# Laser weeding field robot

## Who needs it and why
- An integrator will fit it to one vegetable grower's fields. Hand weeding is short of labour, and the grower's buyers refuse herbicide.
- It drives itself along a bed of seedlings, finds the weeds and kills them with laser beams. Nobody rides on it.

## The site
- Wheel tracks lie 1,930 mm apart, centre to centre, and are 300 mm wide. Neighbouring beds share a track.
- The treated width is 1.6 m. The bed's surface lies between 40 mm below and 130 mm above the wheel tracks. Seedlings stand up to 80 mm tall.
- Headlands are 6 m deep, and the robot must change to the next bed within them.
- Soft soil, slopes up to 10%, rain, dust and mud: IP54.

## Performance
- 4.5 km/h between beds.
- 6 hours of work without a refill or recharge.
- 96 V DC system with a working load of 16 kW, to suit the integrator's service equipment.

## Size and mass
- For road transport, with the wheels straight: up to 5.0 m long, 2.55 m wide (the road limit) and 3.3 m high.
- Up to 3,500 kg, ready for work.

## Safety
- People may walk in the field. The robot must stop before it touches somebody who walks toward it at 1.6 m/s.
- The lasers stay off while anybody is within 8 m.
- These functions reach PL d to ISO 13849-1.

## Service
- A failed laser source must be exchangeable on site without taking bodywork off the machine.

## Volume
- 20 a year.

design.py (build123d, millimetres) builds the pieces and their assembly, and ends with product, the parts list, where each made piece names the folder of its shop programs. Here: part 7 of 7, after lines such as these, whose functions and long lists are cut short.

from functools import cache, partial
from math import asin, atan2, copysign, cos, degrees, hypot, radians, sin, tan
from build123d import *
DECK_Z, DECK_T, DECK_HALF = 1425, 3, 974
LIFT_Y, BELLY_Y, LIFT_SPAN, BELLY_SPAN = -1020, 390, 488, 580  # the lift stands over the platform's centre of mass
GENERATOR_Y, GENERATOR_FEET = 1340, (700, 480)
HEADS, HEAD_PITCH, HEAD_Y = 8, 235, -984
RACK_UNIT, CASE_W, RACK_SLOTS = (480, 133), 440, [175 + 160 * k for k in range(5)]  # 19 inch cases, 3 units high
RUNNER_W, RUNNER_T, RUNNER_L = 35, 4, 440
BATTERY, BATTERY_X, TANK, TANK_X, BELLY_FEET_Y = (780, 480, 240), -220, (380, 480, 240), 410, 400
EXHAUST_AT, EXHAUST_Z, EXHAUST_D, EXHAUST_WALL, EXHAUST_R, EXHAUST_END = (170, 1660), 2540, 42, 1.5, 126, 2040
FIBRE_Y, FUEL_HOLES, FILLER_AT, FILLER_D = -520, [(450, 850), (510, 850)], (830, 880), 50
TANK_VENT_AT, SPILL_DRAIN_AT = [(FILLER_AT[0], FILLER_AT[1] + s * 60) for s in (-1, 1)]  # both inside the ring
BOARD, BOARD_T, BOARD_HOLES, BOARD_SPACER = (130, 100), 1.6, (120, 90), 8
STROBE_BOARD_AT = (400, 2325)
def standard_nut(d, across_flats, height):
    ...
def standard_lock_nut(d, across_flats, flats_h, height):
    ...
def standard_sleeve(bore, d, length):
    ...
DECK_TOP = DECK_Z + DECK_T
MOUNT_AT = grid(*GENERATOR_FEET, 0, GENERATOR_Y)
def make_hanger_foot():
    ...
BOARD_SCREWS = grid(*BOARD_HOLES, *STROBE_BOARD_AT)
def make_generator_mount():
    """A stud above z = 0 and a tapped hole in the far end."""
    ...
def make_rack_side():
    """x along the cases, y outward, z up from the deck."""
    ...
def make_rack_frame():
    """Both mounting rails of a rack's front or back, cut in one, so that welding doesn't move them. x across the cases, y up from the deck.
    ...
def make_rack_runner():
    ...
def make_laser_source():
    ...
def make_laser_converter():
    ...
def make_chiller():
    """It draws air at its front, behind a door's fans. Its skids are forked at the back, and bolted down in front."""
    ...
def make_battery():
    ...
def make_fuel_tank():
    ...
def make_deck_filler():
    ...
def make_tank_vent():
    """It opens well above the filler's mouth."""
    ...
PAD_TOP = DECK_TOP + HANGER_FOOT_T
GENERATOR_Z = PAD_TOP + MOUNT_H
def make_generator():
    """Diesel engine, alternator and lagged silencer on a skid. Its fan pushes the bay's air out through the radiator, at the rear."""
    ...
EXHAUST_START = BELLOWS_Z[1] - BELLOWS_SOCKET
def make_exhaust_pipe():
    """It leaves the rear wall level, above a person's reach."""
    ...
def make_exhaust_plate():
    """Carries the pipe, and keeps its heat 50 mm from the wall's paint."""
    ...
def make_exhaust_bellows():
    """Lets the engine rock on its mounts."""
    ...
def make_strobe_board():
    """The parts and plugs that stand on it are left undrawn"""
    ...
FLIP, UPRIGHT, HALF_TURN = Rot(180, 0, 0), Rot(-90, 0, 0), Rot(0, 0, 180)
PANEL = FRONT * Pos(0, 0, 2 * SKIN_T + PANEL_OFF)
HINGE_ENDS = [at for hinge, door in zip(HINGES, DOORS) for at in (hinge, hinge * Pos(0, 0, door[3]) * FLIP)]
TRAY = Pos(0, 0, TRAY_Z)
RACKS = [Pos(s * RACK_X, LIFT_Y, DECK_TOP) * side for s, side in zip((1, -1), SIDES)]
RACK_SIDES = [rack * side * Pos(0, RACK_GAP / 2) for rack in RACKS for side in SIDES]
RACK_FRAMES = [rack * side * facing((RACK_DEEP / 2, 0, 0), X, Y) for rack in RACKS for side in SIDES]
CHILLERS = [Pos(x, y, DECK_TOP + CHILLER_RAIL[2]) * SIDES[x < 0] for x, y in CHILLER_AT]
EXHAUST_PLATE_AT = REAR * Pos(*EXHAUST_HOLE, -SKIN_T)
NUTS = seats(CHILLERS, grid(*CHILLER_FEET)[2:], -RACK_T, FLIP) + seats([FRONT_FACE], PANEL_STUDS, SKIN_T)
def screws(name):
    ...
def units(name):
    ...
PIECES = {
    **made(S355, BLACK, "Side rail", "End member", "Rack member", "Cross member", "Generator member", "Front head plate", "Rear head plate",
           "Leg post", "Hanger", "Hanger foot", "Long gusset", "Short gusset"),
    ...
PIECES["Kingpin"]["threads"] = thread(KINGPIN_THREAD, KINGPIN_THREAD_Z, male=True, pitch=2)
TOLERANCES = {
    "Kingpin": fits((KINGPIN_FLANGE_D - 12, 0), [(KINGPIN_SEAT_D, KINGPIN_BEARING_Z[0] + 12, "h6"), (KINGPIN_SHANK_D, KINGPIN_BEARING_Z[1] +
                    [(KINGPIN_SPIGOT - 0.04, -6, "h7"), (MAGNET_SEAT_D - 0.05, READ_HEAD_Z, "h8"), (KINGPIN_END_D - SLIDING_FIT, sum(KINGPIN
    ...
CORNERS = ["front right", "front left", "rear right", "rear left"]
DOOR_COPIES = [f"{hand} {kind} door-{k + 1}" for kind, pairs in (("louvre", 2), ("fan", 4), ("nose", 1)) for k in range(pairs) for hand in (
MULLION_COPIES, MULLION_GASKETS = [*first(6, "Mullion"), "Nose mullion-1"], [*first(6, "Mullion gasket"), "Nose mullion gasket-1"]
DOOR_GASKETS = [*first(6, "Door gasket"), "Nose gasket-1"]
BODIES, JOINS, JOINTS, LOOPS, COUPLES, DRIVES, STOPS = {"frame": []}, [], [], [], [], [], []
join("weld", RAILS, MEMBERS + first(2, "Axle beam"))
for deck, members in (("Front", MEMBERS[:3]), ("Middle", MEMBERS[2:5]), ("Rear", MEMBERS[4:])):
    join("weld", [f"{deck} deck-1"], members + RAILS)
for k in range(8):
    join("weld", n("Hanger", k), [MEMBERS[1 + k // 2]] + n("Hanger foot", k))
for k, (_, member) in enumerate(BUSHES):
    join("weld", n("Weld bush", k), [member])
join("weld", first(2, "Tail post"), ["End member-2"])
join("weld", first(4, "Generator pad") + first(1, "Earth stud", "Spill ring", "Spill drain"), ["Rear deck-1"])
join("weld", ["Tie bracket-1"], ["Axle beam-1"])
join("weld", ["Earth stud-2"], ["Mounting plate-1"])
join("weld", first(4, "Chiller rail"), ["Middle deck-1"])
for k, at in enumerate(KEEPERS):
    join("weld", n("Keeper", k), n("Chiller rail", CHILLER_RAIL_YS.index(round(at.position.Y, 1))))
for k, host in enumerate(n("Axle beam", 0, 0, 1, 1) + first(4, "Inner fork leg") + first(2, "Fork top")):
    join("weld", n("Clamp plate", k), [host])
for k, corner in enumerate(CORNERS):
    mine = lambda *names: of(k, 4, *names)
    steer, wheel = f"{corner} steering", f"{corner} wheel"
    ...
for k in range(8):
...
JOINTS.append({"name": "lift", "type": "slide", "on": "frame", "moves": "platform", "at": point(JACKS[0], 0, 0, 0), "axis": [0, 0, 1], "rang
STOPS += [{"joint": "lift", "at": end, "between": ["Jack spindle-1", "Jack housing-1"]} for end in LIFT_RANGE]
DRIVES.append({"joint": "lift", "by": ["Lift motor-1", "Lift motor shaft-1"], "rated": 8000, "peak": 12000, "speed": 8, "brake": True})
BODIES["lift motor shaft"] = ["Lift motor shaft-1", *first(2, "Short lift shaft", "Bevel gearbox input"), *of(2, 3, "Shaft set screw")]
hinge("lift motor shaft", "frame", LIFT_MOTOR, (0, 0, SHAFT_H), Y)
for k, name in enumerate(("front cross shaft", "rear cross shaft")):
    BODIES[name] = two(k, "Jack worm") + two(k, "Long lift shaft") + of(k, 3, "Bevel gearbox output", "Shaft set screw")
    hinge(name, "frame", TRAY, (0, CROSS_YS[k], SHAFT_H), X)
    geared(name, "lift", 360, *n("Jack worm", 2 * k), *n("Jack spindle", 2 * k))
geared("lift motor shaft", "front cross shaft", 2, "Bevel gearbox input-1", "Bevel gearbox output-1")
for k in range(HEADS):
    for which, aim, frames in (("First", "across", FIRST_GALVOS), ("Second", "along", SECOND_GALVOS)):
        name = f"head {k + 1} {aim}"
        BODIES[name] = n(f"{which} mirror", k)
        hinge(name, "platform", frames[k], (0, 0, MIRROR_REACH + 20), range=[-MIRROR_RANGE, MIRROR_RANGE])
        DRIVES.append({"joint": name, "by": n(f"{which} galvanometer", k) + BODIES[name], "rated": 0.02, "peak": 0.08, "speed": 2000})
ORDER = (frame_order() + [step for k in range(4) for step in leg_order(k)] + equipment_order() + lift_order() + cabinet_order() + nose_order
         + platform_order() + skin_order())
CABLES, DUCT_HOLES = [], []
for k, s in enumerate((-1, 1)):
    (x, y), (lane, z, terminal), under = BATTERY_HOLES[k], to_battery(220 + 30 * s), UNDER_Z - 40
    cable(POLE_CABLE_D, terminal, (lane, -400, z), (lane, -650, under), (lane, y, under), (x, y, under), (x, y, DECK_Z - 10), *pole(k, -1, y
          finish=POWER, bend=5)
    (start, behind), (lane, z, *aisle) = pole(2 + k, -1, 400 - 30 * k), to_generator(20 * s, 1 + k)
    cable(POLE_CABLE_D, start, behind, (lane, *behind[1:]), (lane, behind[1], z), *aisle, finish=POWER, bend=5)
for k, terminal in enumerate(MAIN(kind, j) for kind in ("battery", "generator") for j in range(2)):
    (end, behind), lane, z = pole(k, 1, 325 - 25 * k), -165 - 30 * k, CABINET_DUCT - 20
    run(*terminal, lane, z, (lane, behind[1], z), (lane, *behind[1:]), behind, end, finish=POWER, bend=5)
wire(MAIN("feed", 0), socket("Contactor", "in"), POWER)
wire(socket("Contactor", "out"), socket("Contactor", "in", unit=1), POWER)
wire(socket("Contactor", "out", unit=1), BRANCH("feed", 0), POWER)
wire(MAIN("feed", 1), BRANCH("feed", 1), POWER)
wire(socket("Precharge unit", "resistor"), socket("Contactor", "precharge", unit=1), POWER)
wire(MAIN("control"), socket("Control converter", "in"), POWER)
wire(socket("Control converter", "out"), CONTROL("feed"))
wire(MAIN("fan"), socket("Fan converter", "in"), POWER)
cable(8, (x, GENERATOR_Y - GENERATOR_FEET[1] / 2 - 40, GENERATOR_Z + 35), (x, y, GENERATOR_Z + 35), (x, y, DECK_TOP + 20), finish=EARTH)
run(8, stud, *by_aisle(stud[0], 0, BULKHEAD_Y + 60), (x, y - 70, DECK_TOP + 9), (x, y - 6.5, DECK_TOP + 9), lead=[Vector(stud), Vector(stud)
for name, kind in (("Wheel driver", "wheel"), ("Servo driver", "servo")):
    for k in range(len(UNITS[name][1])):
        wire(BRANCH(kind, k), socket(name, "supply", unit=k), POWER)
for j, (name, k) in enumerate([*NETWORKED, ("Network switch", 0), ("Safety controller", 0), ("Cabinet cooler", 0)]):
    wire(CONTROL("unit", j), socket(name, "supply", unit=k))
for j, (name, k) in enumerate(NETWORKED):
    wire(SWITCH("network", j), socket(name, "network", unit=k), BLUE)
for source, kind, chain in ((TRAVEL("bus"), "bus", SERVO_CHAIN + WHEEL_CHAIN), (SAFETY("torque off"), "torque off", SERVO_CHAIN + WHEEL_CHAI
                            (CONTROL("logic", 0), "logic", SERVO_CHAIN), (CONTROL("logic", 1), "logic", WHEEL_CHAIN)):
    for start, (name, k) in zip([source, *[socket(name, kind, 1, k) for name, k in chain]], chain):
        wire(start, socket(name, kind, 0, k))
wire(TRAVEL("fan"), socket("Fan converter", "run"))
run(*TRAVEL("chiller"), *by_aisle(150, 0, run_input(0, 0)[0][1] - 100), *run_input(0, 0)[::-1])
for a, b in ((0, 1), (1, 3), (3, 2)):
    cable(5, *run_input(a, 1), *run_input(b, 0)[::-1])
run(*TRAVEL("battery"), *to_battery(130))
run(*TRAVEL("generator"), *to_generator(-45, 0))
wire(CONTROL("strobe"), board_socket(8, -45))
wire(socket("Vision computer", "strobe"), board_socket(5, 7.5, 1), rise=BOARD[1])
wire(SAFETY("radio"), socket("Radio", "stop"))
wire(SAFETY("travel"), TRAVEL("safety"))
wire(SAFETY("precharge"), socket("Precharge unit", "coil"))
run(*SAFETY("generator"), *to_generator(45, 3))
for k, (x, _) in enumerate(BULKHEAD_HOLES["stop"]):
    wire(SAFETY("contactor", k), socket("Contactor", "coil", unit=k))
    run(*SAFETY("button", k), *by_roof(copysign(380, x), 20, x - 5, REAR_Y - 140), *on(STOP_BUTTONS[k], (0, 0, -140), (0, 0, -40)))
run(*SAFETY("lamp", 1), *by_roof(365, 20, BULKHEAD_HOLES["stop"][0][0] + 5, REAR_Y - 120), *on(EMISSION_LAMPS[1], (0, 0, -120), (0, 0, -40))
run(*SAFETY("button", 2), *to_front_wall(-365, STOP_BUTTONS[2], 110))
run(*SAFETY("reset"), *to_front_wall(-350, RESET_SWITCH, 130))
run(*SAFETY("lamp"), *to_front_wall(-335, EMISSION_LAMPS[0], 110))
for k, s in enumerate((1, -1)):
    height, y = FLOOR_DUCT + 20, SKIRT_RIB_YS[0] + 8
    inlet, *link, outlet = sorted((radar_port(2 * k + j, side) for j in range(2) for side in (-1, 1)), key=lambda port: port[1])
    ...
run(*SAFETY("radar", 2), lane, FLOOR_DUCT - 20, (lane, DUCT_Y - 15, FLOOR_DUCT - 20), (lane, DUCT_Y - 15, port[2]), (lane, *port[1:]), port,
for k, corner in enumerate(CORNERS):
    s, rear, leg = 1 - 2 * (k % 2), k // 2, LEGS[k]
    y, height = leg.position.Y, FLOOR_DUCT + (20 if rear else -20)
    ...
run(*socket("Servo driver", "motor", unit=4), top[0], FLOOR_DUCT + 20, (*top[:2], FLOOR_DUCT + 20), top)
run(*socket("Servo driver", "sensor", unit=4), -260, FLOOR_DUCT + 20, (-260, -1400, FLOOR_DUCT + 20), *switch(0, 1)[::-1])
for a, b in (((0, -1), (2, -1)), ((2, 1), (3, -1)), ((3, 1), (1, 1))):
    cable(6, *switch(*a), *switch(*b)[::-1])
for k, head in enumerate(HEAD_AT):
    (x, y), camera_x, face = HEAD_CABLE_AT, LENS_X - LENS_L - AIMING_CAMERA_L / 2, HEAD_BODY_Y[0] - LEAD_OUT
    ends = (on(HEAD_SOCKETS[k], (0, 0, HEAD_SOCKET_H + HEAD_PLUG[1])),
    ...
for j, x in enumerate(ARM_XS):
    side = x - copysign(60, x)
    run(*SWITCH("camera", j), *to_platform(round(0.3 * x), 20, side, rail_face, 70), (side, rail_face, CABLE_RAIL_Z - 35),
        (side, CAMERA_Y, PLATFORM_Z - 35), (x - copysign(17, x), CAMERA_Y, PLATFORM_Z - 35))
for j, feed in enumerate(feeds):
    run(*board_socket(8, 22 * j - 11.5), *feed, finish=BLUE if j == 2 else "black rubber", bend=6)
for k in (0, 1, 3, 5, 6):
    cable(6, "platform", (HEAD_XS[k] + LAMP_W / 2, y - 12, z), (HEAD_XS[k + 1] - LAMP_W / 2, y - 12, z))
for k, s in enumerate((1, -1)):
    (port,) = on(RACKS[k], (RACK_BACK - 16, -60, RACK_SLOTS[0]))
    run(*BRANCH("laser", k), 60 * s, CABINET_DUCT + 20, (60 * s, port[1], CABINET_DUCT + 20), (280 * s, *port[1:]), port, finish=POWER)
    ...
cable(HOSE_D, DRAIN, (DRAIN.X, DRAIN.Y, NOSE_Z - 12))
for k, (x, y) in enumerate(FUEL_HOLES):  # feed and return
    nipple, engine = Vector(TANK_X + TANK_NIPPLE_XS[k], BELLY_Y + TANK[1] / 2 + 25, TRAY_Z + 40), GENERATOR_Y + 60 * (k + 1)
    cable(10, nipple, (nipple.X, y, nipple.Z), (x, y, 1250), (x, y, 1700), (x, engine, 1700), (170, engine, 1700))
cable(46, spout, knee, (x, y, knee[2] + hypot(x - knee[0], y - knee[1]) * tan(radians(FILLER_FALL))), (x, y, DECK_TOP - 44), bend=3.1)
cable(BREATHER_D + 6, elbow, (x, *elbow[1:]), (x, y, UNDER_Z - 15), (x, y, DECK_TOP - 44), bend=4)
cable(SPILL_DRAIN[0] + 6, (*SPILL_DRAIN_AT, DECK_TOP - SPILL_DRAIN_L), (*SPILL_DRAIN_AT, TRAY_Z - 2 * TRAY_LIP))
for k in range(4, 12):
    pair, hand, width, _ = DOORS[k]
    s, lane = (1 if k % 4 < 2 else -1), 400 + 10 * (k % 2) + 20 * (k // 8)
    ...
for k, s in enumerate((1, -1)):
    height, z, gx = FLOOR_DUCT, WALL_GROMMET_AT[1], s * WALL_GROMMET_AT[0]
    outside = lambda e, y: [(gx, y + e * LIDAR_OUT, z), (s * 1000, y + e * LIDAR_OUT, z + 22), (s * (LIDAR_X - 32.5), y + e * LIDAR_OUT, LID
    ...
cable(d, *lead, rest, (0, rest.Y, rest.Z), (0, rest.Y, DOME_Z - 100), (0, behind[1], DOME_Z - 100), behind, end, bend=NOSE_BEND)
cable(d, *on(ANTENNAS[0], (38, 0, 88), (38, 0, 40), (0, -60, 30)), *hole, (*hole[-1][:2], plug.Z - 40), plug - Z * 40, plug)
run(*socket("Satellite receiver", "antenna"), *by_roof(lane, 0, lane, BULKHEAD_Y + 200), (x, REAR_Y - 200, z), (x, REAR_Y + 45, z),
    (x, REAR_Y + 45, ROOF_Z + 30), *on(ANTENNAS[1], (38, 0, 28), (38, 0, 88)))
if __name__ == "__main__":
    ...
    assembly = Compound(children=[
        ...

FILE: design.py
        TRAY * Pos(BATTERY_X, BELLY_Y) * make_battery(),  # Battery-1
        TRAY * Pos(TANK_X, BELLY_Y) * make_fuel_tank(),  # Fuel tank-1
        Pos(*FILLER_AT, DECK_TOP) * make_deck_filler(),  # Deck filler-1
        Pos(*FILLER_AT, DECK_Z) * FLIP * standard_nut(FILLER_D, 60, 6),  # Filler nut-1
        Pos(*TANK_VENT_AT, DECK_TOP) * make_tank_vent(),  # Tank vent-1
        *[at * make_rack_side() for at in RACK_SIDES],  # Rack side
        *[at * make_rack_frame() for at in RACK_FRAMES],  # Rack frame
        *[at * Pos(0, -RUNNER_W / 2, z - (RACK_UNIT[1] + RUNNER_T) / 2) * make_rack_runner() for at in RACK_SIDES for z in RACK_SLOTS],  # Rack runner
        *[rack * Pos(0, 0, RACK_SLOTS[0]) * make_laser_converter() for rack in RACKS],  # Laser converter
        *[rack * Pos(0, 0, z) * make_laser_source() for rack in RACKS for z in RACK_SLOTS[1:]],  # Laser source
        *[at * make_chiller() for at in CHILLERS],  # Chiller
        *[Pos(*at, DECK_TOP) * make_hanger_foot() for at in MOUNT_AT],  # Generator pad
        *[Pos(*at, PAD_TOP) * FLIP * make_generator_mount() for at in MOUNT_AT],  # Generator mount
        Pos(0, GENERATOR_Y, GENERATOR_Z) * make_generator(),  # Generator-1
        Pos(*EXHAUST_AT, EXHAUST_START) * make_exhaust_pipe(),  # Exhaust pipe-1
        EXHAUST_PLATE_AT * make_exhaust_plate(),  # Exhaust plate-1
        Pos(EXHAUST_AT) * make_exhaust_bellows(),  # Exhaust bellows-1
        *units("Wheel driver"),  # Wheel driver
        *units("Servo driver"),  # Servo driver
        *units("Contactor"),  # Contactor
        *units("Precharge unit"),  # Precharge unit
        *units("Main fuse box"),  # Main fuse box
        *units("Branch fuse box"),  # Branch fuse box
        *units("Control fuse box"),  # Control fuse box
        *units("Safety controller"),  # Safety controller
        *units("Control converter"),  # Control converter
        *units("Fan converter"),  # Fan converter
        *units("Vision computer"),  # Vision computer
        *units("Travel controller"),  # Travel controller
        *units("Satellite receiver"),  # Satellite receiver
        *units("Radio"),  # Radio
        *units("Network switch"),  # Network switch
        *units("Cabinet cooler"),  # Cabinet cooler
        PANEL * Pos(*STROBE_BOARD_AT, BOARD_SPACER) * make_strobe_board(),  # Strobe board-1
        *[PANEL * Pos(at) * standard_sleeve(3.2, 6, BOARD_SPACER) for at in BOARD_SCREWS],  # Board spacer

        *[at * standard_lock_nut(8, 13, 6.8, 9.2) for at in NUTS],  # Lock nut
        *screws("Kingpin screw"),  # Kingpin screw, thread lock
        *screws("Housing screw"),  # Housing screw, thread lock
        *screws("Housing stop screw"),  # Housing stop screw, thread lock
        *screws("Leg bolt"),  # Leg bolt, thread lock
        *screws("Steering motor screw"),  # Steering motor screw, thread lock
        *screws("Wheel drive screw"),  # Wheel drive screw, thread lock
        *screws("Stub screw"),  # Stub screw, thread lock
        *screws("Cabinet bolt"),  # Cabinet bolt, thread lock
        *screws("Roof screw"),  # Roof screw
        *screws("Mullion screw"),  # Mullion screw, thread lock
        *screws("Outer leg screw"),  # Outer leg screw, thread lock
        *screws("Barrel screw"),  # Barrel screw, thread lock
        *screws("Clamp screw"),  # Clamp screw, thread lock
        *screws("Stay screw"),  # Stay screw, thread lock
        *screws("Notch bolt"),  # Notch bolt, thread lock
        *screws("Grille screw"),  # Grille screw
        *screws("Exhaust screw"),  # Exhaust screw
        *screws("Chin screw"),  # Chin screw
        *screws("Latch screw"),  # Latch screw, thread lock
        *screws("Pull screw"),  # Pull screw, thread lock
        *screws("Nose bolt"),  # Nose bolt, thread lock
        *screws("Nose frame bolt"),  # Nose frame bolt, thread lock
        *screws("Tail bolt"),  # Tail bolt, thread lock
        *screws("Skirt rail bolt"),  # Skirt rail bolt, thread lock
        *screws("Skirt bolt"),  # Skirt bolt
        *screws("Rib bolt"),  # Rib bolt, thread lock
        *screws("Tail screw"),  # Tail screw
        *screws("Corner box screw"),  # Corner box screw
        *screws("Lidar bracket screw"),  # Lidar bracket screw
        *screws("Lidar screw"),  # Lidar screw, thread lock
        *screws("Tray bolt"),  # Tray bolt, thread lock
        *screws("Lift screw"),  # Lift screw, thread lock
        *screws("Belly screw"),  # Belly screw, thread lock
        *screws("Shaft set screw"),  # Shaft set screw, thread lock
        *screws("Damper screw"),  # Damper screw, thread lock
        *screws("Head screw"),  # Head screw, thread lock
        *screws("Cover screw"),  # Cover screw, thread lock
        *screws("Window screw"),  # Window screw
        *screws("Driver screw"),  # Driver screw, thread lock
        *screws("Combiner screw"),  # Combiner screw, thread lock
        *screws("Galvo set screw"),  # Galvo set screw, thread lock
        *screws("Arm screw"),  # Arm screw, thread lock
        *screws("Lamp screw"),  # Lamp screw, thread lock
        *screws("Camera screw"),  # Camera screw, thread lock
        *screws("Rack bolt"),  # Rack bolt, thread lock
        *screws("Rack screw"),  # Rack screw, thread lock
        *screws("Chiller screw"),  # Chiller screw
        *screws("Generator bolt"),  # Generator bolt, thread lock
        *screws("Unit screw"),  # Unit screw, nylon patch
        *screws("Board screw"),  # Board screw, thread lock
        *screws("Galvo cap screw"),  # Galvo cap screw, thread lock
        *screws("Duct screw"),  # Duct screw
        *screws("Cable tray screw"),  # Cable tray screw, thread lock
        *screws("Main switch screw"),  # Main switch screw, nylon patch
        *screws("Radar screw"),  # Radar screw
    ])

    def aim(across, along):
        """The heads aim in turn to either side."""
        return {f"head {k + 1} {name}": angle * (-1) ** k for k in range(HEADS) for name, angle in (("across", across), ("along", along))}

    def steer(front, rear):
        return {f"{corner} steering": front if "front" in corner else rear for corner in CORNERS}

    product = {
        "name": "Laser weeding field robot",
        "yearly": 20,
        "pieces": PIECES,
        "bodies": BODIES,
        "joins": JOINS,
        "joints": JOINTS,
        "stops": STOPS,  # the steering's stops lie 7 degrees past its range, so they are not listed
        "loops": LOOPS,
        "couples": COUPLES,
        "bends": [[gaskets[k // 2], copy] for k, door in enumerate(DOOR_COPIES)
                  for gaskets, copies in ((DOOR_GASKETS, [door, *DOOR_CORNER_COPIES[k]]), (MULLION_GASKETS, [door])) for copy in copies],
        "drives": DRIVES,
        "rolls": {"along": [0, -1, 0], "wheels": [[f"{corner} wheel", f"Tyre-{k + 1}"] for k, corner in enumerate(CORNERS)]},
        "cables": CABLES,
        "order": ORDER,
        "show": [
            {"move": {"lift": 120}, "seconds": 0.7},
            {"move": steer(50, -50), "seconds": 0.8},
            {"move": steer(0, 0), "seconds": 0.8},
            {"move": {"lift": 0}, "seconds": 0.7},
            {"light": True, "seconds": 0.2},
            {"move": {"roll": 400, **aim(10, -10)}, "seconds": 1, "steady": True},
            {"move": {"roll": 800, **aim(-10, 10)}, "seconds": 1, "steady": True},
            {"move": {"roll": 1200, **aim(0, 0)}, "seconds": 1, "steady": True},
        ],
        "tolerances": TOLERANCES,
        # IP54 is that of the nose and the heads; the louvred cabinet only keeps out rain
        "spec": {"grams": 3000000, "volts": 96, "watts": 16000, "ip": 54, "use": "vehicle, outdoor",
                 "hot": {"Generator-1": 90, "Exhaust bellows-1": 350, "Exhaust pipe-1": 350},
                 "loads": [{"joint": drive["joint"], "newton_metres": drive["rated"]} for drive in DRIVES[:2]]},
    }
